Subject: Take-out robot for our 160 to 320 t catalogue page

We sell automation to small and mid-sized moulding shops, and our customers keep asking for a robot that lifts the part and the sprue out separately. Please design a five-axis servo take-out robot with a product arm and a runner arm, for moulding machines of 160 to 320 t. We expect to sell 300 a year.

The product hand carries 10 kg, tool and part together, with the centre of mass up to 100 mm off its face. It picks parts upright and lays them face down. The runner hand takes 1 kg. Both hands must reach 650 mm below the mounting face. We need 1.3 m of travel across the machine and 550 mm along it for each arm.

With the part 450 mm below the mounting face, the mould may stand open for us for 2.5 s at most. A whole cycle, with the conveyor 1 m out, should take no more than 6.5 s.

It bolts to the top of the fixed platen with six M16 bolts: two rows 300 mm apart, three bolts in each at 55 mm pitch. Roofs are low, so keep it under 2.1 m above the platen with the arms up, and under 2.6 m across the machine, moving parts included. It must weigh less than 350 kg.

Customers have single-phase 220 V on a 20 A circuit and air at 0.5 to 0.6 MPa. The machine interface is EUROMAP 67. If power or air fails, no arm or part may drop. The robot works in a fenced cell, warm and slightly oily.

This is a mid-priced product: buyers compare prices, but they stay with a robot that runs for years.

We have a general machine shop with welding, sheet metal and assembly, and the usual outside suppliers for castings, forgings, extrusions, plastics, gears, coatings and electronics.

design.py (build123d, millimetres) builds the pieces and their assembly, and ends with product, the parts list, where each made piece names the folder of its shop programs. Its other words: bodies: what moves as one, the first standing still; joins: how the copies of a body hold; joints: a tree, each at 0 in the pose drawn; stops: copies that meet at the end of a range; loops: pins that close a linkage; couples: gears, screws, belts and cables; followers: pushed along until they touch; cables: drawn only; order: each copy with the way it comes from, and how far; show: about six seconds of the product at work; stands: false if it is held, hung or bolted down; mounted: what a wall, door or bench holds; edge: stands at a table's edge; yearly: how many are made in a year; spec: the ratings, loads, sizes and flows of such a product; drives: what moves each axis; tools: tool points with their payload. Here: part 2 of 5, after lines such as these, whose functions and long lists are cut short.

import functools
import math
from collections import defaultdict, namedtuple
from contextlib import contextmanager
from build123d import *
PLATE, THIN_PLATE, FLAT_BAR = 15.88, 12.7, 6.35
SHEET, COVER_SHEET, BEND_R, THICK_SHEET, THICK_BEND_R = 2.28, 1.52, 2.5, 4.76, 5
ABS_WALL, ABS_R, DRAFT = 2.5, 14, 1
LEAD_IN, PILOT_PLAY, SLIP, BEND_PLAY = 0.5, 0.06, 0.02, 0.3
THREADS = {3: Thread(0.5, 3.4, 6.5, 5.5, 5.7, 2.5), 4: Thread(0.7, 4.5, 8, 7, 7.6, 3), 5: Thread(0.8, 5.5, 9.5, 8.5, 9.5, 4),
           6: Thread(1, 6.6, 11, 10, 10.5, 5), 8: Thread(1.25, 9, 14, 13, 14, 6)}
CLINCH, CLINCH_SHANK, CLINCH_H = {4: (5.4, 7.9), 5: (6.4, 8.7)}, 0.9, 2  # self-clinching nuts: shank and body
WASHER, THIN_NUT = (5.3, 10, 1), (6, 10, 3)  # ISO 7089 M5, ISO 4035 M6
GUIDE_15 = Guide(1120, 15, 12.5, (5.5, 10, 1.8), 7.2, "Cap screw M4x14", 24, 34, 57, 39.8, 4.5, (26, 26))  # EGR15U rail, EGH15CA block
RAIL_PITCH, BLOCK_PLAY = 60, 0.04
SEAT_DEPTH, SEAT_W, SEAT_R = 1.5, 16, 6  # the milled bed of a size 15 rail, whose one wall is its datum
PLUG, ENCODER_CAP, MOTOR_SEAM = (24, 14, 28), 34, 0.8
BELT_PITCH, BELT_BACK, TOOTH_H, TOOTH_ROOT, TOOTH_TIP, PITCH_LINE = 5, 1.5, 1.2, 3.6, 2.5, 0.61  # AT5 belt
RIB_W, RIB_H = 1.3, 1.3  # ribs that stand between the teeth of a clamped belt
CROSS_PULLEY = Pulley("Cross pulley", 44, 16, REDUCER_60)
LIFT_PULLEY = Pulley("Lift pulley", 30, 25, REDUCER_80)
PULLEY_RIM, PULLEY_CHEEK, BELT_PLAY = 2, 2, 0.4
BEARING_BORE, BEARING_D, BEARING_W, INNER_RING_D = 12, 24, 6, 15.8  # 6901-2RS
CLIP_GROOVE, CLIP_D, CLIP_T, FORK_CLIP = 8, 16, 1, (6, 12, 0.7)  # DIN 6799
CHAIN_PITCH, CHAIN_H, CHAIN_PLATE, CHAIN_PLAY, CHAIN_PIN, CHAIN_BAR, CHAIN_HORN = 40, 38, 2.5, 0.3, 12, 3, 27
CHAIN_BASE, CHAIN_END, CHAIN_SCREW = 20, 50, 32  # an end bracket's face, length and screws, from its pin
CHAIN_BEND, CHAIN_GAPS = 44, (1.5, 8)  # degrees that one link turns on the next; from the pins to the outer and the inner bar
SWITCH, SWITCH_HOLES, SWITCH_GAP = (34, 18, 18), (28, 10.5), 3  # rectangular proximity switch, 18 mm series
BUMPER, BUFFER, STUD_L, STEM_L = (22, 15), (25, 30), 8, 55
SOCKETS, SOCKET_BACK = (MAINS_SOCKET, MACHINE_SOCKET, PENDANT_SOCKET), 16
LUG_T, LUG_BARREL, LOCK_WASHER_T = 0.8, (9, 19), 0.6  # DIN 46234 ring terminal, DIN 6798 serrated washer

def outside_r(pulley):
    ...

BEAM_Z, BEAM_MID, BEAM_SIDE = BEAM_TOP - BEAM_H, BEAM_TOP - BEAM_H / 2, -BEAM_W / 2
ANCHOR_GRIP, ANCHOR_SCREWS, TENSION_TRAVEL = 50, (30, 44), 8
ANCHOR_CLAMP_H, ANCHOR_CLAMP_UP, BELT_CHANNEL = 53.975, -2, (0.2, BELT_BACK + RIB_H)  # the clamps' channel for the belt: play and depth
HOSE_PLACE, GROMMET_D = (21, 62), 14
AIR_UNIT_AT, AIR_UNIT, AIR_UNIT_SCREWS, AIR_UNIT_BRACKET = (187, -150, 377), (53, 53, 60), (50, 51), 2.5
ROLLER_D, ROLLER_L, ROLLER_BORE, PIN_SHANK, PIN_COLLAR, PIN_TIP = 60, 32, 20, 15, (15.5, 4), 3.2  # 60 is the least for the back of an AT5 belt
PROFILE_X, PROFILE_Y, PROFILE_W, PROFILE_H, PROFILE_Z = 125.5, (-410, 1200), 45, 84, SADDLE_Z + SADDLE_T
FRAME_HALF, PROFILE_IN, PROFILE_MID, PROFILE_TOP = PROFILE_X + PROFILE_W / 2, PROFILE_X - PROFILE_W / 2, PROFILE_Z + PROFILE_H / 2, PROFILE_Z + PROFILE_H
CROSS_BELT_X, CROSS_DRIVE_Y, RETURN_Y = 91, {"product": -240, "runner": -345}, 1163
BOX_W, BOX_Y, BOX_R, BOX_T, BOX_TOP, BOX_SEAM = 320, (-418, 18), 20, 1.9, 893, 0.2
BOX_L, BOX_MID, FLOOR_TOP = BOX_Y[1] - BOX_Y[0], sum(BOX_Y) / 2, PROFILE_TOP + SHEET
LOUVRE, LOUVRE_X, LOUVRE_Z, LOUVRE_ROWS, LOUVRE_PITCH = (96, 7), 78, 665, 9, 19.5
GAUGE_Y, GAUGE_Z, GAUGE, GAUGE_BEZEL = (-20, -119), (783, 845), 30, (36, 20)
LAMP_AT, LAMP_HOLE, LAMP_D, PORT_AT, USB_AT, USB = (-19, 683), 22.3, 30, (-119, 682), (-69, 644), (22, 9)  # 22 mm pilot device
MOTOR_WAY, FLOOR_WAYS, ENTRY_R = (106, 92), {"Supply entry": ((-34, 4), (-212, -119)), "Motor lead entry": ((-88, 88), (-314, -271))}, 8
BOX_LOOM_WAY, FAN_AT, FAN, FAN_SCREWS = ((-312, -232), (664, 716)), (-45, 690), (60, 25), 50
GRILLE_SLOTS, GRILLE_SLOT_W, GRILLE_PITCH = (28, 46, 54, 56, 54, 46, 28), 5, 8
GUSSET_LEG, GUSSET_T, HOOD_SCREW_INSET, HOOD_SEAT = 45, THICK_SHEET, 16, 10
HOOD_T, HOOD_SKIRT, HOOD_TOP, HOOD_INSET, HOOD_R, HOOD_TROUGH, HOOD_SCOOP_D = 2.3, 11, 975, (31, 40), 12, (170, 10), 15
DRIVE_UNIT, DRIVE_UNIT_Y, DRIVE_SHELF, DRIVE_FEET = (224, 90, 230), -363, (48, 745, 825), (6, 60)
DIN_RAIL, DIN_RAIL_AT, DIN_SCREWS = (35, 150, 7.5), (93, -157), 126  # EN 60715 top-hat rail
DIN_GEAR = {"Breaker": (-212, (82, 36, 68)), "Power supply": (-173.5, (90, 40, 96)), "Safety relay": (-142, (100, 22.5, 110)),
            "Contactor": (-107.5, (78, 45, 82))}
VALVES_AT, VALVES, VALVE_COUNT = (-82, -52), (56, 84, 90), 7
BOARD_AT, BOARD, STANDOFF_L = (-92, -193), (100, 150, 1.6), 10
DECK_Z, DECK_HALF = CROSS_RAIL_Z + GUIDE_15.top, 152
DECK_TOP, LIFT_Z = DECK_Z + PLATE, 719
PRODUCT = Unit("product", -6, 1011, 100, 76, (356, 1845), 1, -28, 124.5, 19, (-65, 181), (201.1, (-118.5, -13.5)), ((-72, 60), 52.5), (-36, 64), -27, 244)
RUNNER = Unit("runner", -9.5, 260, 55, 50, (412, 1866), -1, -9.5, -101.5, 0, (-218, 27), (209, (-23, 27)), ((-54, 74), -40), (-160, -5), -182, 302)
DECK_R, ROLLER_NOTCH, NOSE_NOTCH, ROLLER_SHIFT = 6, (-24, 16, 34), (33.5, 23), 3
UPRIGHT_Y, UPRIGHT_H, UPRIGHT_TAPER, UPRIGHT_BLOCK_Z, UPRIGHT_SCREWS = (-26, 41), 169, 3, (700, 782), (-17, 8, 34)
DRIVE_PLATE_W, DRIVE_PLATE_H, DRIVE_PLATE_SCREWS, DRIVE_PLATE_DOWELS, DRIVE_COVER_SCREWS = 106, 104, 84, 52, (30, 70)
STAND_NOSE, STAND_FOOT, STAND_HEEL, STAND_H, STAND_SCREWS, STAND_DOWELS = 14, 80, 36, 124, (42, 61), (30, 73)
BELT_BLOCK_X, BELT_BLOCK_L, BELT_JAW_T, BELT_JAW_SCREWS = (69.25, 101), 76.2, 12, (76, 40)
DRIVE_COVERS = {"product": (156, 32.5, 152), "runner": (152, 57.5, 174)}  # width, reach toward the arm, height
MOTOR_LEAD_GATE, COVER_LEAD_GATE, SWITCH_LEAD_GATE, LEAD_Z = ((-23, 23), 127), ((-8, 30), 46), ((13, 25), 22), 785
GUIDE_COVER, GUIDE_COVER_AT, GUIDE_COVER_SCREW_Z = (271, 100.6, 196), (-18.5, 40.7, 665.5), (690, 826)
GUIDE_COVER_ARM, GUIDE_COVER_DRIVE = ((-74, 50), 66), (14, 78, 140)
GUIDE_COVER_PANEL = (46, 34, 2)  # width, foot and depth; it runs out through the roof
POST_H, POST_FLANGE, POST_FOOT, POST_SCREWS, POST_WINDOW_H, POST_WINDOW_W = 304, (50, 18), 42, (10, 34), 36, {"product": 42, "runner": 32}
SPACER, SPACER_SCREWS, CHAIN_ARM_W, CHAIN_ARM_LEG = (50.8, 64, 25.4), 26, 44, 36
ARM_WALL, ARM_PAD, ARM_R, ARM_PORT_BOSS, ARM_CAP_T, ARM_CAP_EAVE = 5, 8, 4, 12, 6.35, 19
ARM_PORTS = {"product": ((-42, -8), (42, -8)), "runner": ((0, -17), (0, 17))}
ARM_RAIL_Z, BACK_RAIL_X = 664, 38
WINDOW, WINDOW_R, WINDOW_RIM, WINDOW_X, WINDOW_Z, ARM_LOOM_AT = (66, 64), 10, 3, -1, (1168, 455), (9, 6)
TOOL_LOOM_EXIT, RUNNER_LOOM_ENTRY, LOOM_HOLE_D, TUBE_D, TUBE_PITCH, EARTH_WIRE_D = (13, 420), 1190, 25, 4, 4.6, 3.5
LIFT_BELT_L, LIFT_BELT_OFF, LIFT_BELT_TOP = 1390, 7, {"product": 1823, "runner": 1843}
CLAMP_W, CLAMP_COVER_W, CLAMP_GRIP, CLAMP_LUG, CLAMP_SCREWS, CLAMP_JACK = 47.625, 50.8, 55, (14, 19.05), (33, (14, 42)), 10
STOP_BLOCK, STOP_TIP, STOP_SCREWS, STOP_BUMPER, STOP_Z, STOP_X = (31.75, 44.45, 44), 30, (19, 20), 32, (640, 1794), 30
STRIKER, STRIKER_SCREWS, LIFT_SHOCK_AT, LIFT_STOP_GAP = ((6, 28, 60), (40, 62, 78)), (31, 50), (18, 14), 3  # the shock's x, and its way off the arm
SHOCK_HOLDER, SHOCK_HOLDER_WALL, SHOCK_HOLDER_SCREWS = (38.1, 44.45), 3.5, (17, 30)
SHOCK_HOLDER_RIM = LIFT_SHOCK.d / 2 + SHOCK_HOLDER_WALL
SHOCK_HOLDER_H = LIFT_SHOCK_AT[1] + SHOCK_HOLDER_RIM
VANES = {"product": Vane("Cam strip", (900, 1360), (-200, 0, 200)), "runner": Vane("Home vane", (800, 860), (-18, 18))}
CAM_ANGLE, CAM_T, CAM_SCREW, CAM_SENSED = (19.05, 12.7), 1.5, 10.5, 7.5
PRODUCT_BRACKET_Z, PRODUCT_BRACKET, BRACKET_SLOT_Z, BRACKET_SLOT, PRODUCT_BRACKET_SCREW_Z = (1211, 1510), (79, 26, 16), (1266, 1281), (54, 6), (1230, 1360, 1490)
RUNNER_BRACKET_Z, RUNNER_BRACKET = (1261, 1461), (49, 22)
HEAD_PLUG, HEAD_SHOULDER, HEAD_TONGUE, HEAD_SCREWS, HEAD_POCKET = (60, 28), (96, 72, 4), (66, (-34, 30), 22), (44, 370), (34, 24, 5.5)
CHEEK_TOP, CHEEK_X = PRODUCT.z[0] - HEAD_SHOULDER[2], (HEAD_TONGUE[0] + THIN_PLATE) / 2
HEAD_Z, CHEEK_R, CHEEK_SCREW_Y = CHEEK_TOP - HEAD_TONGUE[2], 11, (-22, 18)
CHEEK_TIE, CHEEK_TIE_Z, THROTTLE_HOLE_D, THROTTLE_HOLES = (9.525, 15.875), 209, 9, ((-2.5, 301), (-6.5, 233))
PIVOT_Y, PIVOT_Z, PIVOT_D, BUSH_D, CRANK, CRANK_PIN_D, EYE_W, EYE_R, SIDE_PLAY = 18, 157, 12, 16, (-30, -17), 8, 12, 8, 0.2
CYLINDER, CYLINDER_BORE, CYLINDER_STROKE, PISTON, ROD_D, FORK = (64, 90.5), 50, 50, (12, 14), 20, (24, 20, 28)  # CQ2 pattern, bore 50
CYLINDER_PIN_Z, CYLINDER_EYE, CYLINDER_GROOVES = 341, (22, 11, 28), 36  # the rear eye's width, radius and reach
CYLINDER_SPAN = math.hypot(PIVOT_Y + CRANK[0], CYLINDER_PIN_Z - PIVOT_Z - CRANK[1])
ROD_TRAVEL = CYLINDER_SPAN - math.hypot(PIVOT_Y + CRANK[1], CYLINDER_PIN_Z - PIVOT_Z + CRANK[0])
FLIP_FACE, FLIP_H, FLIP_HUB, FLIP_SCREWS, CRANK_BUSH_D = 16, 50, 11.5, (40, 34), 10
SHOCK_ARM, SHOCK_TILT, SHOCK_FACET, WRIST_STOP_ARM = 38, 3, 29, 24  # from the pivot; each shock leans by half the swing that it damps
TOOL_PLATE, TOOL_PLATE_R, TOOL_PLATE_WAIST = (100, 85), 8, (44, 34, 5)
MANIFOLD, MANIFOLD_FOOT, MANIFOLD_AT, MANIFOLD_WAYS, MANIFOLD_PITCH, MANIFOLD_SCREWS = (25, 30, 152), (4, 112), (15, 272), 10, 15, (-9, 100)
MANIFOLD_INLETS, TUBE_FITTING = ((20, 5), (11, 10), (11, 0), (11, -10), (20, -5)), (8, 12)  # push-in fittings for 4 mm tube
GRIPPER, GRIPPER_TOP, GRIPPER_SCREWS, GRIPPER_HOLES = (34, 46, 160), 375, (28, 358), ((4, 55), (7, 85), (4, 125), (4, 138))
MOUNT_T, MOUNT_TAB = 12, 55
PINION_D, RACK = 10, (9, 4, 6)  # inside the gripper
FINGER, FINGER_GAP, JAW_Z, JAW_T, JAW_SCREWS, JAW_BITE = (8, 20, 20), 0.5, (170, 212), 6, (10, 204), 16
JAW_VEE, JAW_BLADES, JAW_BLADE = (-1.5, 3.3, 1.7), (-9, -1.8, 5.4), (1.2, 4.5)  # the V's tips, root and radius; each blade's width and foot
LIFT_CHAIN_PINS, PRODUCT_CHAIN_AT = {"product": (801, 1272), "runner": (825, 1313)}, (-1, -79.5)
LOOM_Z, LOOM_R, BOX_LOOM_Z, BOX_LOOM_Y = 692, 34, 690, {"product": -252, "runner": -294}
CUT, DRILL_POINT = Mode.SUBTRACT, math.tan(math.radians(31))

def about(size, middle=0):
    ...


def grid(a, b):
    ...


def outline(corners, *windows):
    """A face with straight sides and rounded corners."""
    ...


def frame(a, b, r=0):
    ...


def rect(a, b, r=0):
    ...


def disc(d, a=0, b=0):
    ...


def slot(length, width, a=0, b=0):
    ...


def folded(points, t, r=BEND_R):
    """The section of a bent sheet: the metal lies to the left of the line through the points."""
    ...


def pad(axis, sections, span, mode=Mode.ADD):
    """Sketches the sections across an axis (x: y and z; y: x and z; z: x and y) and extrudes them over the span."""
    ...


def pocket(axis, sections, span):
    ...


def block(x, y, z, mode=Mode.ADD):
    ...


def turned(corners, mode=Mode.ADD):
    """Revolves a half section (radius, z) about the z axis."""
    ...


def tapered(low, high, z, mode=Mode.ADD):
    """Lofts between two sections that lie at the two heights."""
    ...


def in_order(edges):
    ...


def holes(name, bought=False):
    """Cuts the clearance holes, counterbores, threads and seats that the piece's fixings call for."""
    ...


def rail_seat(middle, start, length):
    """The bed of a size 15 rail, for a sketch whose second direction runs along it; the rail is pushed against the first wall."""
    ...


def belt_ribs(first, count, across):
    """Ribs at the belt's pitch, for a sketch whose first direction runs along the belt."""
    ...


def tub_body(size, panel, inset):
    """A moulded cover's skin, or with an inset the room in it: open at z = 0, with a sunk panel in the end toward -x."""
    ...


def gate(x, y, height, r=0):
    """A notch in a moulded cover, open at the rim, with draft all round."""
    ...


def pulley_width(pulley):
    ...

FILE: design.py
def make_box_wall():
    """Origin: on the carriage's middle, at the platen's level; one strip, rolled at four corners and welded on the tray's side."""
    half, (front, back), z = BOX_W / 2, BOX_Y, (FLOOR_TOP, BOX_TOP)
    with BuildPart() as wall:
        path = [(half, BOX_MID + BOX_SEAM / 2), (half, back), (-half, back), (-half, front), (half, front), (half, BOX_MID - BOX_SEAM / 2)]
        pad("z", folded(path, BOX_T, BOX_R - BOX_T), z)
        louvres = [slot(*LOUVRE, x, LOUVRE_Z + row * LOUVRE_PITCH) for x in about(2 * LOUVRE_X) for row in range(LOUVRE_ROWS)]
        pocket("y", louvres, (front, front + BOX_T))
        gauges = [rect(about(GAUGE + 0.4, y), about(GAUGE + 0.4, z)) for y in GAUGE_Y for z in GAUGE_Z]
        others = [disc(LAMP_HOLE, *LAMP_AT), disc(GROMMET_D, *PORT_AT), slot(USB[0] + 0.4, USB[1] + 0.4, *USB_AT)]
        pocket("x", gauges + others, (-half, BOX_T - half))
        grille = [slot(length, GRILLE_SLOT_W, FAN_AT[0], FAN_AT[1] + k * GRILLE_PITCH) for k, length in enumerate(GRILLE_SLOTS, -(len(GRILLE_SLOTS) // 2))]
        pocket("x", [rect(*BOX_LOOM_WAY, ENTRY_R), *grille], (half - BOX_T, half))
        holes("Box wall")
    return wall.part


def make_gusset():
    with BuildPart() as gusset:
        pad("z", outline([(0, 0, BOX_R - BOX_T), (GUSSET_LEG, 0), (GUSSET_LEG, 8), (8, GUSSET_LEG), (0, GUSSET_LEG)]), (-GUSSET_T, 0))
        holes("Gusset")
    return gusset.part


def hood_scoop(inset):
    """What a screw's scoop takes out of the hood's corner; it opens toward +x."""
    with BuildPart() as scoop:
        low, high = (slot(d + 60, d, 30) for d in (HOOD_SCOOP_D + 2 * inset, HOOD_SCOOP_D + 2 * inset + 9))
        tapered(low, high, (HOOD_SEAT + HOOD_T - inset, HOOD_TOP - BOX_TOP + 5))
        fillet(scoop.faces().sort_by(Axis.Z)[0].edges(), 2 + inset)
    return scoop.part


def hood_body(inset):
    """The hood's skin, or with an inset the room under it; z = 0 is the top of the box wall."""
    def ring(inward, dx=0, dy=0):
        return rect(about(BOX_W - 2 * (inward + dx)), about(BOX_L - 2 * (inward + dy)), max(BOX_R - inward - dx, HOOD_R + 4 - inset))
    out, top, (width, deep) = inset - HOOD_T - 0.5, HOOD_TOP - BOX_TOP - inset, HOOD_TROUGH
    scoop, screws = hood_scoop(inset), grid(BOX_W - 2 * HOOD_SCREW_INSET, BOX_L - 2 * HOOD_SCREW_INSET)
    with BuildPart() as body:
        loft([Pos(0, 0, -HOOD_SKIRT) * ring(out - 0.8), Pos(0, 0, HOOD_T - inset / 6) * ring(out), Pos(0, 0, top) * ring(out - inset / 3, *HOOD_INSET)], ruled=True)
        fillet(in_order(body.faces().sort_by(Axis.Z)[-1].edges()), HOOD_R - inset)
        skin = body.part.shell()
        add([Pos(x, y) * Rot(0, 0, angle) * scoop for (x, y), angle in zip(screws, (225, 135, 315, 45))], mode=CUT)
        rims = [e for e in body.edges(Select.LAST) if skin.distance_to(e @ 0.5) < 0.001 and HOOD_SEAT - 1 < (e @ 0.5).Z < top - HOOD_R and e.length < 62]
        fillet(in_order(rims), 4.5 - inset)
        half = width / 2 + inset * 0.4
        bank = [(half - deep, top - deep, 6 + inset), (half, top + 0.02, 8 - inset), (half + deep, top + 0.02), (half + deep, top + deep)]
        pocket("y", outline(bank + [(-c[0], *c[1:]) for c in bank[::-1]]), about(2 * BOX_L))
    return body.part


def make_hood():
    with BuildPart() as hood:
        add(hood_body(0))
        add(hood_body(HOOD_T), mode=CUT)
        holes("Hood")
    return hood.part


# ================================================================ Arm carriages
def roller_y(unit):
    return unit.side * (unit.d / 2 + LIFT_BELT_OFF + BELT_BACK + ROLLER_D / 2)


def deck_outline(unit):
    """A carriage plate: a notch for the arm, a deeper one for the lower roller and its stand, and a tab for the chain post."""
    (left, right), arm = unit.notch
    tab_x, tab_y = unit.tab
    open_y, shut_y = unit.deck[::unit.side]
    a, b, roller, r = unit.belt_x + ROLLER_NOTCH[0], unit.belt_x + ROLLER_NOTCH[1], roller_y(unit) + unit.side * ROLLER_NOTCH[2], DECK_R
    c, nose = unit.belt_x + NOSE_NOTCH[0], roller_y(unit) + unit.side * NOSE_NOTCH[1]
    tab_open, tab_shut = tab_y[::unit.side]
    step = [(DECK_HALF, open_y, r), (DECK_HALF, tab_open, 3)] if tab_open != open_y else []
    return [(-DECK_HALF, open_y, 3), (left, open_y, 3), (left, arm, r), (a, arm, 3), (a, roller, r), (b, roller, r), (b, nose, 3), (c, nose, r),
            (c, arm, 3), (right, arm, r), (right, open_y, 3), *step, (tab_x, tab_open, 3), (tab_x, tab_shut, 3), (DECK_HALF, tab_shut, r),
            (DECK_HALF, shut_y, 3), (-DECK_HALF, shut_y, 3)]


def make_product_deck():
    with BuildPart() as deck:
        pad("z", outline(deck_outline(PRODUCT)), (0, PLATE))
        holes("Product deck")
    return deck.part


def make_runner_deck():
    with BuildPart() as deck:
        pad("z", outline(deck_outline(RUNNER)), (0, PLATE))
        holes("Runner deck")
    return deck.part


def make_upright():
    """Origin: at its foot, over the rail's middle; one edge leans to suit the moulded cover."""
    with BuildPart() as upright:
        pad("z", outline([(UPRIGHT_Y[0], 0), (UPRIGHT_Y[1], 0), (UPRIGHT_Y[1], UPRIGHT_H, 2), (UPRIGHT_Y[0] + UPRIGHT_TAPER, UPRIGHT_H, 2)]), about(PLATE))
        holes("Upright")
    return upright.part


def make_drive_plate():
    """Origin: on the reducer's face and axis."""
    foot = DECK_TOP - LIFT_Z
    with BuildPart() as plate:
        pad("z", rect(about(DRIVE_PLATE_W), (foot, foot + DRIVE_PLATE_H), 1), (0, THIN_PLATE))
        holes("Drive plate")
    return plate.part


def make_roller_stand():
    """Origin: on the deck, in the line of the rollers; the nose that carries the lower one dips into the deck's notch."""
    n = STAND_NOSE
    with BuildPart() as stand:
        pad("z", outline([(-n, -n, 5), (n, -n, 5), (n, 0, 5), (STAND_FOOT, 0), (STAND_FOOT, STAND_HEEL, 5), (n, STAND_H, 5), (-n, STAND_H, 5)]), about(PLATE))
        holes("Roller stand")
    return stand.part


def make_belt_block():
    with BuildPart() as spacer:
        block(BELT_BLOCK_X, about(BELT_BLOCK_L), (0, DECK_Z - PROFILE_MID - outside_r(CROSS_PULLEY) - BELT_BACK))
        holes("Belt block")
    return spacer.part


def make_belt_jaw():
    """Origin: level with the belt's tooth roots. Seven ribs hold each end of the belt, and the screws clamp through the solid heel."""
    edge = CROSS_BELT_X - CROSS_PULLEY.belt / 2 - 1
    with BuildPart() as jaw:
        block(BELT_BLOCK_X, about(BELT_BLOCK_L), (-BELT_JAW_T, -RIB_H))
        block((BELT_BLOCK_X[0], edge), about(BELT_BLOCK_L), (-RIB_H, BELT_BACK))
        pad("z", [rect((edge + 4, BELT_BLOCK_X[1]), about(RIB_W, (k + 0.5) * BELT_PITCH)) for k in range(-7, 7)], (-RIB_H, 0))
        holes("Belt jaw")
    return jaw.part


def drive_cover(unit):
    """Origin: on the deck, in the drive plate's outer face, under the pulley's axis."""
    (width, reach, top), t, s = DRIVE_COVERS[unit.name], COVER_SHEET, unit.side
    zone, end, hem = t + BEND_R + 1, DRIVE_PLATE_W / 2 + t, DRIVE_PLATE_H + 2
    pad("y", folded([(width, 1), (width, top), (0, top), (0, hem)], t), (-s * reach, s * (end - zone)))
    pad("x", folded([(s * end, top - 2 * zone), (s * end, top), (s * (end - 2 * zone), top)][::s], t), (zone, width - zone))
    block((0, width), (s * (end - t), s * end), (1, top - zone))
    for x, low in (((0, t), hem), ((width - t, width), 1)):
        block(x, (s * (end - zone), s * (end - t - 0.3)), (low, top - zone))
    block((0, t), MOTOR_LEAD_GATE[0], (0, MOTOR_LEAD_GATE[1]), CUT)
    block((width - t, width), [s * y for y in COVER_LEAD_GATE[0]], (0, COVER_LEAD_GATE[1]), CUT)


def make_product_drive_cover():
    with BuildPart() as cover:
        drive_cover(PRODUCT)
        holes("Product drive cover")
    return cover.part


def make_runner_drive_cover():
    with BuildPart() as cover:
        drive_cover(RUNNER)
        _, reach, top = DRIVE_COVERS["runner"]
        block(SWITCH_LEAD_GATE[0], (reach - SWITCH_LEAD_GATE[1], reach), (top - COVER_SHEET, top), CUT)
        holes("Runner drive cover")
    return cover.part


def make_guide_cover():
    (x0, y0, _), (length, width, height) = GUIDE_COVER_AT, GUIDE_COVER
    (left, right), back = GUIDE_COVER_ARM
    drive_x, drive_y, drive_h = GUIDE_COVER_DRIVE
    with BuildPart() as cover:
        add(tub_body(GUIDE_COVER, GUIDE_COVER_PANEL, 0))
        add(tub_body(GUIDE_COVER, GUIDE_COVER_PANEL, ABS_WALL), mode=CUT)
        add(gate((left - x0, right - x0), (-width, back - y0), height + 2 * ABS_WALL, 6), mode=CUT)
        add(gate((-length, drive_x - x0), (drive_y - y0, width), drive_h), mode=CUT)
        holes("Guide cover")
    return cover.part


def chain_post(unit):
    """A channel that straddles the deck's tab. Origin: level with the deck, in the inner face of its back; the flanges reach toward the arm."""
    (left, right), (low, high) = unit.tab[1], POST_FLANGE
    half = (right - left) / 2 + BEND_PLAY + SHEET
    pad("z", folded([(-low, -half), (SHEET, -half), (SHEET, half), (-low, half)], SHEET), (-PLATE, POST_H))
    pocket("y", outline([(-low, POST_H / 4), (-high, POST_H * 3 / 4), (-high, POST_H), (-low, POST_H)]), about(2 * half))
    pocket("y", outline([(-low, -PLATE), (-POST_FOOT, -PLATE), (-POST_FOOT, 1), (-low, 1 + low - POST_FOOT)]), about(2 * half))
    pocket("x", rect(about(POST_WINDOW_W[unit.name], chain_y(unit) - (left + right) / 2), about(POST_WINDOW_H, LOOM_Z - DECK_TOP), 4), (0, SHEET))


def chain_y(unit):
    return PRODUCT_CHAIN_AT[1] if unit is PRODUCT else 0


def make_product_post():
    with BuildPart() as post:
        chain_post(PRODUCT)
        holes("Product post")
    return post.part


def make_runner_post():
    with BuildPart() as post:
        chain_post(RUNNER)
        holes("Runner post")
    return post.part


def make_chain_spacer():
    with BuildPart() as spacer:
        block((-SPACER[0], 0), about(SPACER[1]), about(SPACER[2]))
        holes("Chain spacer")
    return spacer.part


def chain_arm(unit):
    """Origin: on the post's back, level with the face that the crosswise chain hangs from; the product arm's leg points up, clear of the loom."""
    reach, t = unit.lane + 26 - unit.tab[0] - SHEET, THICK_SHEET
    line = [(0, CHAIN_ARM_LEG), (0, 0), (reach, 0)] if unit is PRODUCT else [(reach, t), (0, t), (0, -CHAIN_ARM_LEG)]
    pad("y", folded(line, t, THICK_BEND_R), about(CHAIN_ARM_W))


def make_product_chain_arm():
    with BuildPart() as arm:
        chain_arm(PRODUCT)
        holes("Product chain arm")
    return arm.part


def make_runner_chain_arm():
    with BuildPart() as arm:
        chain_arm(RUNNER)
        holes("Runner chain arm")
    return arm.part


# ================================================================ Arms
def arm_section(unit):
    """An arm's extrusion: outline, bore and two screw ports. The wall is thicker under the rails and the belt's clamps."""
    w, d, boss = unit.w / 2 - ARM_WALL, unit.d / 2 - ARM_WALL, ARM_PORT_BOSS / 2
    rail, back, (a, b) = ARM_PAD - unit.w / 2, unit.d / 2 - ARM_PAD, ARM_PORTS[unit.name]
    if unit is PRODUCT:
        px, py = b[0] - boss, b[1]
        bore = [(-w, -d, 2), (w, -d, 2), (w, py - boss, 1), (px, py - boss, 4), (px, py + boss, 4), (w, py + boss, 1), (w, back, 2),
                (rail, back, 2), (rail, py + boss, 1), (-px, py + boss, 4), (-px, py - boss, 4), (-w, py - boss, 1)]
    else:
        py = b[1] - boss
        bore = [(rail, -back, 2), (-boss, -back, 1), (-boss, -py, 4), (boss, -py, 4), (boss, -back, 1), (w, -back, 2), (w, d, 2), (boss, d, 1),
                (boss, py, 4), (-boss, py, 4), (-boss, d, 1), (rail, d, 2)]
    core = 5 - THREADS[5].pitch
    return [frame(about(unit.w), about(unit.d), ARM_R), bore, *(frame(about(core, x), about(core, y), core / 2) for x, y in (a, b))]


def make_product_arm():
    foot, top = PRODUCT.z
    with BuildPart() as arm:
        pad("z", outline(*arm_section(PRODUCT)), (0, top - foot))
        windows = [rect(about(WINDOW[0], WINDOW_X), about(WINDOW[1], z - foot), WINDOW_R) for z in WINDOW_Z]
        pocket("y", windows, (-PRODUCT.d / 2, ARM_WALL - PRODUCT.d / 2))
        pocket("x", rail_seat(PRODUCT.rail_y, ARM_RAIL_Z - foot, GUIDE_15.length), (-PRODUCT.w / 2, SEAT_DEPTH - PRODUCT.w / 2))
        pocket("y", rail_seat(BACK_RAIL_X, ARM_RAIL_Z - foot, GUIDE_15.length), (PRODUCT.d / 2 - SEAT_DEPTH, PRODUCT.d / 2))
        holes("Product arm")
    return arm.part


def make_runner_arm():
    with BuildPart() as arm:
        pad("z", outline(*arm_section(RUNNER)), (0, RUNNER.z[1] - RUNNER.z[0]))
        pocket("x", rail_seat(RUNNER.rail_y, ARM_RAIL_Z - RUNNER.z[0], GUIDE_15.length), (-RUNNER.w / 2, SEAT_DEPTH - RUNNER.w / 2))
        holes("Runner arm")
    return arm.part


def arm_cap(unit):
    """The eave on the belt's side carries the tensioning screw."""
    pad("z", rect(about(unit.w), (-unit.side * unit.d / 2, unit.side * (unit.d / 2 + ARM_CAP_EAVE)), ARM_R), (0, ARM_CAP_T))


def make_product_arm_cap():
    with BuildPart() as cap:
        arm_cap(PRODUCT)
        holes("Product arm cap")
    return cap.part


def make_runner_arm_cap():
    with BuildPart() as cap:
        arm_cap(RUNNER)
        holes("Runner arm cap")
    return cap.part


def clamp_slots():
    width = THREADS[5].clear
    return [slot(width + TENSION_TRAVEL, width, x, y) for x in CLAMP_SCREWS[1] for y in about(CLAMP_SCREWS[0])]


def make_belt_clamp():
    """Origin: on the arm's face, under the belt's end; the belt leaves along +x."""
    base, (lug_l, lug_h) = LIFT_BELT_OFF - RIB_H, CLAMP_LUG
    with BuildPart() as clamp:
        block((-1, CLAMP_GRIP), about(CLAMP_W), (0, base))
        block((-1 - lug_l, -1), about(CLAMP_W), (0, lug_h))
        pad("z", belt_ribs(BELT_PITCH, CLAMP_GRIP // BELT_PITCH - 1, about(LIFT_PULLEY.belt)), (base, LIFT_BELT_OFF))
        pocket("z", clamp_slots(), (0, base))
        holes("Belt clamp")
    return clamp.part


def make_clamp_cover():
    with BuildPart() as cover:
        span = -BELT_CHANNEL[1], FLAT_BAR - BELT_CHANNEL[1]
        block((0, CLAMP_GRIP + 1), about(CLAMP_COVER_W), span)
        block((0, CLAMP_GRIP + 1), about(LIFT_PULLEY.belt + BELT_CHANNEL[0]), (span[0], 0), CUT)
        pocket("z", clamp_slots(), span)
    return cover.part


def make_stop_block():
    """Origin: on the arm, in the face that carries the bumper; its back slopes like a gusset's."""
    width, root, reach = STOP_BLOCK
    with BuildPart() as stop:
        pad("x", outline([(0, 0), (0, reach), (-STOP_TIP, reach), (-root, 0)]), about(width))
        holes("Stop block")
    return stop.part


def make_striker():
    """Origin: on the product arm's axis, level with the top of the back upright; the tongue reaches in between belt and rail."""
    (left, tongue, right), (tip, front, back) = STRIKER
    with BuildPart() as striker:
        pad("z", outline([(left, tip, 3), (tongue, tip, 3), (tongue, front, 6), (right, front, 3), (right, back, 3), (left, back, 3)]), (0, THIN_PLATE))
        holes("Striker")
    return striker.part


def make_shock_holder():
    """Origin: on the arm, under the shock absorber's axis, in the face that its lock nut seats on."""
    width, length = SHOCK_HOLDER
    with BuildPart() as holder:
        block((-SHOCK_HOLDER_RIM, width - SHOCK_HOLDER_RIM), (-length, 0), (0, SHOCK_HOLDER_H))
        holes("Shock holder")
    return holder.part


def vane(unit):
    (a, b), t, (name, (low, high), _) = CAM_ANGLE, CAM_T, VANES[unit.name]
    pad("z", outline([(0, 0), (a, 0), (a, t), (t, t), (t, b), (0, b)]), about(high - low))
    holes(name)


def make_cam_strip():
    with BuildPart() as strip:
        vane(PRODUCT)
    return strip.part


def make_home_vane():
    with BuildPart() as angle:
        vane(RUNNER)
    return angle.part


def make_product_bracket():
    """Origin: on the arm's face, in the face that carries the chain, at the bracket's lower end."""
    reach, flange, lip = PRODUCT_BRACKET
    foot, top = PRODUCT_BRACKET_Z
    with BuildPart() as bracket:
        pad("z", folded([(flange, 0), (-SHEET, 0), (-SHEET, -reach), (lip, -reach)], SHEET), (0, top - foot))
        pocket("x", [slot(*BRACKET_SLOT, -reach / 2, z - foot) for z in BRACKET_SLOT_Z], (-SHEET, 0))
        holes("Product bracket")
    return bracket.part


def make_runner_bracket():
    width, flange = RUNNER_BRACKET
    with BuildPart() as bracket:
        pad("z", folded([(flange, width / 2), (0, width / 2), (0, -width / 2), (flange, -width / 2)], SHEET), (0, RUNNER_BRACKET_Z[1] - RUNNER_BRACKET_Z[0]))
        holes("Runner bracket")
    return bracket.part


# ================================================================ Wrist and gripper
def make_wrist_head():
    """Origin: on the arm's axis, in its underside; the cylinder's eye swings in the pocket."""
    (width, sides, tongue), (length, deep, r) = HEAD_TONGUE, HEAD_POCKET
    shoulder = tongue + HEAD_SHOULDER[2]
    with BuildPart() as head:
        pad("z", rect(about(width), sides, 2), (0, tongue))
        pad("z", rect(about(HEAD_SHOULDER[0]), about(HEAD_SHOULDER[1]), ARM_R), (tongue, shoulder))
        pad("z", rect(about(HEAD_PLUG[0]), about(PRODUCT.d - ARM_WALL - ARM_PAD - SIDE_PLAY, (ARM_WALL - ARM_PAD) / 2), 3), (shoulder, shoulder + HEAD_PLUG[1]))
        pocket("z", rect(about(CYLINDER_EYE[0] + 2 * SIDE_PLAY), about(length), r), (0, deep))
        holes("Wrist head")
    return head.part


def facet(arm):
    """How far from the pivot a cheek's edge lies where it leans to seat a shock absorber."""
    return CHEEK_R + (arm - SHOCK_FACET) * math.tan(math.radians(SHOCK_TILT))


def make_wrist_cheek():
    """Origin: on the pivot. A screwdriver reaches the cylinder's throttles through the two holes."""
    (back, front), top = [y - PIVOT_Y for y in HEAD_TONGUE[1]], CHEEK_TOP - PIVOT_Z
    knee = SHOCK_FACET + (front - CHEEK_R) / math.tan(math.radians(SHOCK_TILT))
    with BuildPart() as cheek:
        pad("x", outline([(back, -facet(-back), 4), (-SHOCK_FACET, -CHEEK_R, 40), (CHEEK_R, -CHEEK_R, CHEEK_R), (CHEEK_R, SHOCK_FACET, 40), (front, knee),
                          (front, top), (back, top)]), about(THIN_PLATE))
        holes("Wrist cheek")
    return cheek.part


def make_cheek_tie():
    with BuildPart() as tie:
        block(about(HEAD_TONGUE[0]), about(CHEEK_TIE[0]), about(CHEEK_TIE[1]))
        holes("Cheek tie")
    return tie.part


def make_flip_block():
    """Origin: on the pivot; the crank is a tongue in the middle of its width."""
    half, tip = FLIP_H / 2, CRANK[0] - EYE_R - 1
    face = [(FLIP_FACE, -half), (FLIP_FACE, half), (2, half, 3)]
    with BuildPart() as flip:
        pad("x", outline([*face, (-FLIP_HUB, 7, 8), (-FLIP_HUB, -7, 8), (2, -half, 3)]), about(HEAD_TONGUE[0] - 2 * SIDE_PLAY))
        pad("x", outline([*face, (-FLIP_HUB, 7, 12), (tip, CRANK[1] + 5, EYE_R), (tip, -half, EYE_R)]), about(EYE_W))
        holes("Flip block")
    return flip.part


def make_tool_plate():
    """Each edge is waisted between two ears."""
    (x, z), (a, b, deep), r = [size / 2 for size in TOOL_PLATE], TOOL_PLATE_WAIST, TOOL_PLATE_R
    quarter = [(x - deep, b / 2 - 2 * deep), (x, b / 2), (x, z), (a / 2, z), (a / 2 - 2 * deep, z - deep)]
    with BuildPart() as plate:
        pad("y", outline([(u * p, v * q, r) for u, v in ((1, 1), (-1, 1), (-1, -1), (1, -1)) for p, q in quarter[::u * v]]), (0, THIN_PLATE))
        holes("Tool plate")
    return plate.part


def make_gripper_mount():
    """Origin: on the arm's axis, at its foot."""
    face, low = -GRIPPER[0] / 2, -MOUNT_T - MOUNT_TAB
    with BuildPart() as mount:
        pad("y", outline([(face - MOUNT_T, 0), (face - MOUNT_T, low), (face, low), (face, -MOUNT_T, 7), (RUNNER.w / 2, -MOUNT_T), (RUNNER.w / 2, 0)]), about(RUNNER.d))
        holes("Gripper mount")
    return mount.part

def make_jaw():
    """Origin: on the gripper's axis, at the jaw's tip. A V centres the sprue; it is cut into three blades that bite across it and pass between the other jaw's."""
    face, top, (tips, root, r), (blade, foot) = FINGER_GAP + FINGER[0], JAW_Z[1] - JAW_Z[0], JAW_VEE, JAW_BLADE
    vee = outline([(foot, 0), (foot, JAW_BITE), (tips, JAW_BITE), (tips, JAW_BITE - 1), (root, JAW_BITE / 2, r), (tips, 1), (tips, 0)])
    with BuildPart() as jaw:
        pad("y", outline([(foot, 0), (face, 0), (face + JAW_T, JAW_BITE), (face + JAW_T, top), (face, top), (face, JAW_BITE, 2), (foot, JAW_BITE)]), about(FINGER[1]))
        for y in JAW_BLADES:
            pad("y", vee, about(blade, y))
        holes("Jaw")
    return jaw.part


def make_board():
    with BuildPart() as board:
        block(about(BOARD[0]), about(BOARD[1]), (0, BOARD[2]))
        holes("IO board")
    return board.part


# ================================================================ Bought parts
def hexagon(across):
    return outline([(across / math.sqrt(3) * math.cos(k * math.pi / 3), across / math.sqrt(3) * math.sin(k * math.pi / 3)) for k in range(6)])


def screw_size(name):
    return tuple(int(n) for n in name.rsplit("M", 1)[1].split("x"))


def make_screw(name):
    """ISO 4762 cap screws, ISO 7380 button screws and ISO 4026 set screws."""
    d, length = screw_size(name)
    thread, tip = THREADS[d], min(0.12 * d, 0.6)
    shank = [(0, -length), (d / 2 - tip, -length), (d / 2, tip - length), (d / 2, 0)]
    with BuildPart() as screw:
        if name.startswith("Cap"):
            turned(shank + [(thread.cap / 2, 0), (thread.cap / 2, 0.9 * d), (0.45 * thread.cap, d), (0, d)])
            pocket("z", hexagon(thread.key), (0.45 * d, d))
        elif name.startswith("Button"):
            r, h = thread.button / 2, 0.55 * d
            turned(shank + [(r, 0), (r, 0.15 * h), (0.8 * r, 0.68 * h, 0.6 * d), (0.42 * r, h), (0, h)])
            pocket("z", hexagon(0.62 * d), (0.4 * h, h))
        else:
            turned(shank + [(0, 0)])
            pocket("z", hexagon(d / 2), (-0.39 * length, 0))
    return screw.part


def make_dowel(d, length):
    r, c = d / 2, d / 10
    with BuildPart() as dowel:
        turned([(0, 0), (r - c, 0), (r, c), (r, length - c), (r - c, length), (0, length)])
    return dowel.part


def make_ring(bore, outside, length):
    with BuildPart() as ring:
        turned(frame((bore / 2, outside / 2), (0, length)))
    return ring.part


def make_thin_nut():
    d, across, height = THIN_NUT
    with BuildPart() as nut:
        pad("z", hexagon(across), (0, height))
        pocket("z", disc(d), (0, height))
    return nut.part


def make_clinch_nut(d):
    shank, body = CLINCH[d]
    with BuildPart() as nut:
        turned([(d / 2, -CLINCH_SHANK), (shank / 2, -CLINCH_SHANK), (shank / 2, 0), (body / 2, 0), (body / 2, CLINCH_H), (d / 2, CLINCH_H)])
    return nut.part


def make_outer_ring():
    """The outer ring of a sealed bearing, with its two seals set back."""
    a, b, c, w = INNER_RING_D / 2 + 0.03, BEARING_D / 2 - 1.6, BEARING_D / 2, BEARING_W
    with BuildPart() as ring:
        turned([(a, 0.3), (b, 0.3), (b, 0), (c - 0.3, 0), (c, 0.3), (c, w - 0.3), (c - 0.3, w), (b, w), (b, w - 0.3), (a, w - 0.3)])
    return ring.part


def make_clip(groove, d, t):
    with BuildPart() as clip:
        turned(frame((groove / 2, d / 2), (0, t)))
        block((0, d), about(0.85 * groove), (0, t), CUT)
    return clip.part


def rail_section(guide, play=0):
    (low, high, deep), w = guide.waist, guide.w / 2 + play
    side = [(w, 0), (w, low + play / 2), (w - deep, low + 1.5 + play), (w - deep, high - 1.5 - play), (w, high - play / 2), (w, guide.h - 1), (w - 1, guide.h + play)]
    return outline(side + [(-y, z) for y, z in side[::-1]])


def make_rail(guide, name):
    with BuildPart() as rail:
        pad("x", rail_section(guide), (0, guide.length))
        holes(name, bought=True)
    return rail.part


def make_guide_block(guide, name):
    with BuildPart() as runner:
        pad("x", rect(about(guide.block_w), (guide.gap, guide.top), 0.8), about(guide.steel_l))
        pad("x", rect(about(guide.block_w - 1), (guide.gap, guide.top - 0.6), 2), about(guide.block_l))
        pocket("x", rail_section(guide, BLOCK_PLAY), about(guide.block_l))
        holes(name, bought=True)
    return runner.part


def keyway(d, key, extra=0):
    return rect((0, d / 2 + key / 2 - 0.5 + extra), about(key + extra / 5))


def make_motor(motor):
    """Origin: on the flange's face; the shaft points along +z and the plugs along +y."""
    f, cap = motor.flange, ENCODER_CAP - motor.length
    half, relief = f.square / 2, f.circle / math.sqrt(8) - 6
    body = [c for x, y in ((1, 1), (-1, 1), (-1, -1), (1, -1)) for c in [(x * half, y * relief, 2), (x * relief, y * relief, 5), (x * relief, y * half, 2)][::x * y]]
    with BuildPart() as case:
        pad("z", rect(about(f.square), about(f.square), 6), (-f.thick, 0))
        pad("z", outline(body), (-motor.length, -f.thick))
        chamfer(case.faces().sort_by(Axis.Z)[0].edges(), 1.5)
        seam = outline(frame(about(2 * f.square), about(2 * f.square)), [(x - math.copysign(MOTOR_SEAM, x), y - math.copysign(MOTOR_SEAM, y), r) for x, y, r in body])
        for z in (cap, -3 * f.thick):  # where the encoder's cap and the front shield meet the stator
            pocket("z", seam, about(MOTOR_SEAM, z))
        pad("z", disc(f.pilot - PILOT_PLAY), (0, 3))
        for z in (-motor.power_at, cap - ENCODER_CAP / 2):
            pad("y", rect(about(PLUG[0]), about(PLUG[2], z), 3), (half, half + PLUG[1]))
        turned([(0, 3), (f.shaft / 2 + 0.05, 3), (f.shaft / 2 + 0.05, -12), (f.square / 4 + 0.5, -12), (f.square / 4 + 0.5, -62), (0, -62)], CUT)
        holes(motor.name, bought=True)
    return case.part


def make_rotor(motor):
    f = motor.flange
    with BuildPart() as rotor:
        turned([(0, f.shaft_l), (f.shaft / 2 - 1, f.shaft_l), (f.shaft / 2, f.shaft_l - 1), (f.shaft / 2, -12.1), (f.square / 4, -12.1), (f.square / 4, -61.9), (0, -61.9)])
        pad("z", keyway(f.shaft, f.key), (8, f.shaft_l - 2))
    return rotor.part


def input_d(reducer):
    return reducer.flange.shaft + 11


def make_reducer(reducer):
    """Origin: on its mounting face; the output points along +z."""
    f, back = reducer.flange, -reducer.length
    with BuildPart() as case:
        pad("z", rect(about(f.square), about(f.square), 6), (back, 0))
        pocket("x", [rect(about(f.square / 2), (back + 12, -12), 4)], (f.square / 2 - 3, f.square / 2))
        pocket("x", [rect(about(f.square / 2), (back + 12, -12), 4)], (-f.square / 2, 3 - f.square / 2))
        for d, length in reducer.nose:
            r = (d - PILOT_PLAY) / 2
            turned([(0, 0), (r, 0), (r, length - LEAD_IN), (r - LEAD_IN, length), (0, length)])
        pocket("z", disc(f.pilot), (back, back + 3.5))
        pocket("z", disc(input_d(reducer) + 0.1), (back, -4))
        pocket("z", disc(reducer.shaft + 0.1), (-4, reducer.shaft_l))
        holes(reducer.name, bought=True)
    return case.part


def make_reducer_input(reducer):
    f, back = reducer.flange, -reducer.length
    with BuildPart() as hub:
        pad("z", disc(input_d(reducer)), (back + 4, -4.1))
        pocket("z", [disc(f.shaft + SLIP), keyway(f.shaft, f.key, 0.1)], (back, back + f.shaft_l + 0.5))
    return hub.part


def make_reducer_output(reducer):
    r, tip = reducer.shaft / 2, reducer.shaft_l
    with BuildPart() as shaft:
        turned([(0, -4), (r, -4), (r, tip - 1), (r - 1, tip), (0, tip)])
        pad("z", keyway(reducer.shaft, reducer.key), about(2 * (tip - 2 - reducer.pulley_at), reducer.pulley_at))
    return shaft.part


def make_pulley(pulley):
    r, width, reducer = outside_r(pulley), pulley_width(pulley), pulley.reducer
    gap = ((-TOOTH_ROOT / 2, r), (-TOOTH_TIP / 2, r - TOOTH_H), (TOOTH_TIP / 2, r - TOOTH_H), (TOOTH_ROOT / 2, r))
    teeth = [(radius * math.cos(a), radius * math.sin(a)) for k in range(pulley.teeth) for s, radius in gap for a in [2 * math.pi * k / pulley.teeth + s / r]]
    with BuildPart() as wheel:
        pad("z", outline(teeth), about(width))
        for z in about(width - PULLEY_CHEEK):
            pad("z", disc(2 * (r + PULLEY_RIM)), about(PULLEY_CHEEK, z))
        pocket("z", [disc(reducer.shaft + SLIP), keyway(reducer.shaft, reducer.key, 0.1)], about(width))
        holes(pulley.name, bought=True)
    return wheel.part


def make_belt_run(length, width):
    """An open belt along +x; the tooth roots lie in y = 0 and the teeth point along +y."""
    tooth = ((-TOOTH_ROOT / 2, 0), (-TOOTH_TIP / 2, TOOTH_H), (TOOTH_TIP / 2, TOOTH_H), (TOOTH_ROOT / 2, 0))
    teeth = [((k + 0.5) * BELT_PITCH + x, y) for k in range(length // BELT_PITCH) for x, y in tooth]
    with BuildPart() as belt:
        pad("z", outline([(0, -BELT_BACK), (0, 0), *teeth, (length, 0), (length, -BELT_BACK)]), about(width))
    return belt.part


def roller_offset(pulley):
    return outside_r(pulley) + BELT_BACK + ROLLER_D / 2


def make_belt_loop(pulley, reach):
    """The bight of an open belt, round the pulley at the origin and the rollers at y = reach."""
    r, out, a, top = outside_r(pulley), outside_r(pulley) + BELT_BACK, roller_offset(pulley), reach + ROLLER_D / 2
    with BuildPart() as belt:
        half = [(a, top), (out, top, ROLLER_D / 2), (out, -out, out), (0, -out), (0, -r), (r, -r, r), (r, top + BELT_BACK, ROLLER_D / 2 + BELT_BACK), (a, top + BELT_BACK)]
        pad("z", [outline(half), outline([(-c[0], *c[1:]) for c in half])], about(pulley.belt))
        block(about(4 * a), (top - 0.05, top + 2 * BELT_BACK), about(pulley.belt), CUT)
    return belt.part


def make_cross_belt(centres):
    """A belt round pulleys at x = 0 and x = centres."""
    r = outside_r(CROSS_PULLEY)
    with BuildPart() as belt:
        pad("z", outline(*(frame((-a, centres + a), (-a, a), a) for a in (r + BELT_BACK, r))), about(CROSS_PULLEY.belt))
    return belt.part


def chain_sides(width, body, pivots, kind):
    """Both side plates of a chain part, rounded about each pivot: outer plates have eyes, inner plates have pins."""
    r, pins = CHAIN_H / 2, [disc(CHAIN_PIN + 0.2 * (kind == "outer"), x) for x in pivots]
    plate = outline([(x, z, r if x not in body else 0) for x, z, _ in frame((min(pivots[0] - r, body[0]), max(pivots[-1] + r, body[1])), about(CHAIN_H))])
    for s in (-1, 1):
        a, b, c, d = (s * (width / 2 - y) for y in (0, CHAIN_PLATE, CHAIN_PLATE + CHAIN_PLAY, 2 * CHAIN_PLATE + CHAIN_PLAY))
        if kind == "outer":
            pad("y", plate, (a, b))
            pocket("y", pins, (a, b))
        else:
            pad("y", plate, (c, d))
            pad("y", pins, (a, c))


def chain_room(width):
    return width - 4 * (CHAIN_PLATE + CHAIN_PLAY)


def make_chain_link(width, kind):
    """From its first pivot at the origin to its second along +x; +z is the outside of the bow."""
    horns = (CHAIN_PITCH - CHAIN_HORN, CHAIN_HORN)
    with BuildPart() as link:
        chain_sides(width, horns, (0, CHAIN_PITCH), kind)
        for s, gap in zip((1, -1), CHAIN_GAPS):
            z = (s * CHAIN_H / 2, s * (CHAIN_H / 2 - CHAIN_BAR))
            block((gap, CHAIN_PITCH - gap), about(chain_room(width)), z)
            block(horns, about(width), z)
    return link.part


def make_chain_end(width, name, way, kind):
    """An end bracket: it lies before the first pin (way -1) or after the last (way 1)."""
    body = sorted((way * (CHAIN_PITCH - CHAIN_HORN), way * CHAIN_END))
    with BuildPart() as end:
        chain_sides(width, body, (0,), kind)
        block(body, about(width), (CHAIN_BASE - CHAIN_BAR, CHAIN_BASE))
        holes(name, bought=True)
    return end.part


def make_switch():
    """Origin: on its mounting face, between its screws; it senses at the +x end."""
    length, width, height = SWITCH
    with BuildPart() as switch:
        pad("x", rect(about(width), (0, height), 1.5), (SWITCH_HOLES[0] - length, SWITCH_HOLES[0]))
        holes("Proximity switch", bought=True)
    return switch.part


def make_bumper(d, length):
    with BuildPart() as bumper:
        turned([(0, -STUD_L), (3, -STUD_L), (3, 0), (d / 2, 0), (d / 2, length, 3), (0, length)])
    return bumper.part


def make_shock(shock):
    """A hydraulic buffer; origin on the face that its collar seats on, the plunger leaves along +z."""
    with BuildPart() as body:
        pad("z", disc(shock.d), (-shock.length, shock.collar + shock.nose))
        pad("z", hexagon(shock.across), (0, shock.collar))
        pocket("z", disc(shock.bore + 0.06), (-10 - shock.stroke, -6))
        pocket("z", disc(shock.rod + 0.06), (-6, shock.collar + shock.nose))
    return body.part


def make_shock_plunger(shock):
    (button, height), neck = shock.button, shock.collar + shock.nose + shock.stroke
    with BuildPart() as plunger:
        pad("z", disc(shock.bore), (-10, -6))
        pad("z", disc(shock.rod), (-6, neck))
        if height:
            pad("z", disc(button), (neck, neck + height))
        fillet(plunger.faces().sort_by(Axis.Z)[-1].edges(), 1)
    return plunger.part


def make_earth_lug():
    with BuildPart() as lug:
        pad("z", [disc(10), rect((0, LUG_BARREL[0] + 1), about(4))], (0, LUG_T))
        pad("x", disc(5.6, 0, 2.8), LUG_BARREL)
        pocket("z", disc(5.3), (0, LUG_T))
    return lug.part


def make_stem(name, d, across, length):
    with BuildPart() as stem:
        pad("z", hexagon(across), (0, length))
        pad("z", disc(d), (-STUD_L, 0))
        holes(name, bought=True)
    return stem.part


def make_socket(socket):
    r = socket.d / 2
    with BuildPart() as shell:
        pad("z", rect(about(socket.flange), about(socket.flange), 3), (0, 3))
        turned([(0, -SOCKET_BACK), (r, -SOCKET_BACK), (r, 15), (r - 2, 15), (r - 2, 4), (0, 4)])
        block((r - 3, r - 1), about(2), (4, 14))  # the key
        holes(socket.name, bought=True)
    return shell.part


def make_grommet(d, sheet):
    r, bore = d / 2, d / 2 - 2.7
    with BuildPart() as grommet:
        turned([(bore, 2), (r + 2, 2, 1), (r + 2, 0), (r, 0), (r, -sheet), (r + 0.7, -sheet), (r - 0.5, -sheet - 2), (bore, -sheet - 2)])
    return grommet.part


def make_entry(name, size, r, wall):
    """A rubber membrane grommet, pierced where cables cross it; z = 0 is the wall's outer face."""
    def ring(grow):
        return rect(about(size[0] + 2 * grow), about(size[1] + 2 * grow), r + grow)
    with BuildPart() as plug:
        pad("z", ring(WINDOW_RIM), (0, 2))
        pad("z", ring(0), (-wall, 0))
        tapered(ring(-0.6), ring(0.6), (-wall - 2, -wall))
        pocket("z", ring(-2), (0, 2))
        pocket("z", ring(-2), (-wall - 2, -2))
        if eyes := [disc(d + 1.2, x, y) for d, x, y in crossings(PLACES[name][0], size)]:
            pocket("z", eyes, (-2, 0))
    return plug.part


def span_size(spans):
    return [high - low for low, high in spans]


def make_air_unit():
    """Filter regulator with its bracket; origin in the middle of its body, G1/4 ports along x."""
    w, d, h = AIR_UNIT
    wall = BEAM_SIDE - AIR_UNIT_AT[1]
    with BuildPart() as unit:
        pad("z", rect(about(w), about(d), 8), about(h))
        pad("x", folded([(0, h / 2), (wall, h / 2), (wall, h / 2 + 32)], AIR_UNIT_BRACKET), about(AIR_UNIT_SCREWS[0] + 14))
        turned([(0, -h / 2), (24, -h / 2), (24, -h / 2 - 12), (22, -h / 2 - 12), (22, -h / 2 - 76, 9), (0, -h / 2 - 76)])
        pad("x", hexagon(17), about(w + 16))
        pocket("x", disc(11.4), (w / 2 - 2, w / 2 + 8))
        holes("Air unit", bought=True)
    return unit.part


def make_air_knob():
    base = AIR_UNIT[2] / 2 + AIR_UNIT_BRACKET
    with BuildPart() as knob:
        turned([(0, base), (15, base), (15, base + 18), (18, base + 18), (17, base + 55, 3), (0, base + 55)])
        pocket("z", [Rot(0, 0, angle) * disc(4, 18.5) for angle in range(0, 360, 30)], (base + 24, base + 55))
    return knob.part


def make_air_latch():
    """The slide that locks the bowl."""
    top = -AIR_UNIT[2] / 2
    with BuildPart() as latch:
        pad("y", rect(about(16), (top - 22, top - 1), 2), (-29, -20))
        pocket("z", disc(48), (top - 22, top))
    return latch.part


def make_air_drain():
    top = -AIR_UNIT[2] / 2 - 76
    with BuildPart() as drain:
        turned([(0, top), (9, top), (9, top - 14), (6, top - 18), (6, top - 26), (3.5, top - 26), (3.5, top - 34), (0, top - 34)])
    return drain.part


def make_air_gauge():
    face = -AIR_UNIT[1] / 2
    with BuildPart() as gauge:
        pad("y", rect(about(30), about(30), 3), (face - 6, face))
        pocket("y", disc(24), (face - 6, face - 5))
    return gauge.part


def make_gauge():
    """A digital pressure switch in its panel adapter; z = 0 is the panel's outer face."""
    size, proud = GAUGE_BEZEL
    with BuildPart() as gauge:
        pad("z", rect(about(size), about(size), 2), (0, proud))
        block(about(GAUGE), about(GAUGE), (-14, 0))
        barbs(GAUGE, 12)
    return gauge.part


def barbs(across, width):
    half = across / 2
    pad("y", [outline([(s * (half - 1), -BOX_T), (s * (half + 0.7), -BOX_T), (s * (half - 1), -BOX_T - 8)]) for s in (-1, 1)], about(width))


def make_gauge_face():
    size, proud = GAUGE_BEZEL
    with BuildPart() as face:
        pad("z", rect(about(size - 6), about(size - 6), 1.5), (proud, proud + 1.5))
    return face.part


def make_usb_port():
    with BuildPart() as port:
        pad("z", slot(USB[0] + 4, USB[1] + 4), (0, 1.5))
        pad("z", slot(*USB), (-18, 0))
        barbs(USB[0] - 0.2, 2)
        block(about(12.5), about(5), (-9, 1.5), CUT)
    return port.part


def make_lamp():
    with BuildPart() as lamp:
        turned([(0, -40), (9, -40), (9, -14), (11, -14), (11, 0), (LAMP_D / 2, 0), (LAMP_D / 2, 12, 4), (0, 12)])
    return lamp.part


def make_fan():
    size, thick = FAN
    with BuildPart() as fan:
        pad("z", rect(about(size), about(size), 4), (0, thick))
        pocket("z", disc(size - 3), (0, thick))
        pad("z", disc(26), (2, thick))
        pad("z", [Rot(0, 0, a) * rect(about(size - 2), about(3)) for a in (0, 60, 120)], (thick - 4, thick))
        holes("Fan", bought=True)
    return fan.part


def make_drive_unit():
    """Controller and five servo drives in one case; its heat sink faces the louvres."""
    (w, d, h), (reach, low, high) = DRIVE_UNIT, DRIVE_SHELF
    with BuildPart() as unit:
        block(about(w), about(d), (0, h))
        pocket("z", [rect(about(7, x), (-d / 2, 24 - d / 2)) for x in range(-100, 101, 10)], (12, h))
        block(about(w - 14), (d / 2, d / 2 + reach), (low - FLOOR_TOP, high - FLOOR_TOP))
        block(about(2 * PROFILE_X + 18), about(d - 6), (0, DRIVE_FEET[0]))
        holes("Drive unit", bought=True)
    return unit.part


def make_din_rail():
    w, length, h = DIN_RAIL
    with BuildPart() as rail:
        pad("y", folded([(-w / 2, h - 1), (-13.5, h - 1), (-13.5, 0), (13.5, 0), (13.5, h - 1), (w / 2, h - 1)], 1, 0.8), about(length))
        holes("DIN rail", bought=True)
    return rail.part


def make_din_gear(name):
    """A device for the top-hat rail: a stepped case whose foot hooks under both lips."""
    (w, length, h), (lips, _, top) = DIN_GEAR[name][1], DIN_RAIL
    with BuildPart() as gear:
        block(about(w), about(length), (top - 4, 0.65 * h))
        pad("y", rect(about(45), (0.5 * h, h), 2), about(length))
        block(about(lips), about(length), (top - 1, top), CUT)
        block(about(lips - 3), about(length), (0, top - 1), CUT)
    return gear.part


def make_footed_case(name, size, along):
    """A filter or resistor: a case with a lug at each end."""
    w, d, h = size
    with BuildPart() as case:
        pad("z", rect(about(w), about(d), 3), (0, h))
        pad("z", rect(about(w + 24), about(16), 3) if along == "x" else rect(about(16), about(d + 24), 3), (0, 2))
        holes(name, bought=True)
    return case.part


def make_valves():
    w, d, h = VALVES
    with BuildPart() as valves:
        block(about(w), about(d), (0, h - 10))
        pad("z", [rect(about(w - 6), about(10, (k - (VALVE_COUNT - 1) / 2) * 11.5), 1) for k in range(VALVE_COUNT)], (h - 10, h + 16))
        pad("z", rect(about(16), about(d + 24), 3), (0, 2))
        holes("Valves", bought=True)
    return valves.part


def make_cylinder():
    """Origin: in its rear eye, beside which are the ports; the rod leaves along -z."""
    (size, length), (width, r, reach), (cover, piston) = CYLINDER, CYLINDER_EYE, PISTON
    with BuildPart() as barrel:
        pad("z", rect(about(size), about(size), 5), (-reach - length, -reach))
        pad("x", outline([(-r, -reach), (r, -reach), (r, r, r), (-r, r, r)]), about(width))
        pocket("x", disc(PIVOT_D + 0.05), about(width))
        pocket("z", [rect(about(4, x), about(6, y)) for x, y in grid(CYLINDER_GROOVES, size)], (-reach - length, -reach))
        pocket("z", disc(CYLINDER_BORE), (-reach - cover - piston - CYLINDER_STROKE, -reach - cover))
        pocket("z", disc(ROD_D + 0.1), (-reach - length, -reach - cover))
        pocket("x", [disc(5, 0, z - CYLINDER_PIN_Z) for _, z in THROTTLE_HOLES], (-size / 2, 2 - size / 2))
    return barrel.part


def make_cylinder_rod():
    """Piston, rod and fork; origin in the fork's pin. The wrist's stops keep the piston off both covers."""
    width, throat, neck = FORK
    crown = CYLINDER_SPAN - CYLINDER_EYE[2] - PISTON[0] - (CYLINDER_STROKE + ROD_TRAVEL) / 2
    with BuildPart() as rod:
        pad("z", disc(CYLINDER_BORE - 0.1), (crown - PISTON[1], crown))
        pad("z", disc(ROD_D), (neck, crown))
        pad("x", outline([(-EYE_R, -EYE_R, EYE_R), (EYE_R, -EYE_R, EYE_R), (EYE_R, neck), (-EYE_R, neck)]), about(width))
        block(about(EYE_W + 4 * SIDE_PLAY), about(2 * EYE_R), (-EYE_R, throat), CUT)
        pocket("x", disc(CRANK_PIN_D + 2 * SLIP), about(width))
    return rod.part


def make_fork_pin():
    """Origin: under its head."""
    (groove, head, t), r, grip = FORK_CLIP, CRANK_PIN_D / 2, FORK[0]
    with BuildPart() as pin:
        turned([(0, -2), (head / 2, -2), (head / 2, 0), (r, 0), (r, grip), (groove / 2, grip), (groove / 2, grip + t + 0.1), (r, grip + t + 0.1),
                (r, grip + PIN_TIP - LEAD_IN), (r - LEAD_IN, grip + PIN_TIP), (0, grip + PIN_TIP)])
    return pin.part


def make_manifold():
    """Its foot holds it off the heads of the cheek's screws."""
    (w, d, h), (rise, length) = MANIFOLD, MANIFOLD_FOOT
    with BuildPart() as bar:
        block((0, rise), about(d), about(length))
        block((rise, w), about(d), about(h))
        holes("Manifold", bought=True)
    return bar.part


def make_fitting():
    with BuildPart() as fitting:
        turned([(0, 0), (6, 0), (6, 15), (4, 15), (4, 18), (6, 18), (6, 21), (3, 21), (3, 6), (0, 6)])
    return fitting.part


def make_tube_fitting():
    d, height = TUBE_FITTING
    with BuildPart() as fitting:
        turned([(0, 0), (d / 2, 0), (d / 2, height - 3), (d / 2 - 1, height - 3), (d / 2 - 1, height - 1), (d / 2, height - 1), (d / 2, height),
                (TUBE_D / 2, height), (TUBE_D / 2, 2), (0, 2)])
    return fitting.part


def make_gripper():
    """Origin: in its top face, which has the ports; the fingers run in a T-slot across its foot."""
    w, d, h = GRIPPER
    with BuildPart() as body:
        pad("z", rect(about(w), about(d), 3), (-h, 0))
        pocket("z", [rect(about(4), about(6, y)) for y in about(d)], (30 - h, 0))
        block(about(w), about(FINGER[1] + 0.1), (-h, 4 - h), CUT)
        block(about(w), about(FINGER[1] + 8.1), (4 - h, 10.1 - h), CUT)
        block(about(w), about(PINION_D + 2 * RACK[1] + 0.2), (10.1 - h, 10.2 + RACK[2] - h), CUT)
        pocket("z", disc(4.05), (-h, 22.2 - h))
        for axis, face in (("x", -w / 2), ("y", d / 2)):  # spare fixing holes
            pocket(axis, [disc(size, 8, -down) for size, down in GRIPPER_HOLES], about(10, face))
        holes("Gripper", bought=True)
    return body.part


def make_finger():
    w, d, h = FINGER
    with BuildPart() as finger:
        block((FINGER_GAP, FINGER_GAP + w), about(d), (-h, 4.05))
        block((FINGER_GAP, FINGER_GAP + w), about(d + 8), (4.05, 10.05))
        block((-RACK[0], FINGER_GAP + w), (PINION_D / 2, PINION_D / 2 + RACK[1]), (11, 10.1 + RACK[2]))
        block((FINGER_GAP, FINGER_GAP + w), (PINION_D / 2, PINION_D / 2 + RACK[1]), (10.05, 11))
        holes("Finger", bought=True)
    return finger.part
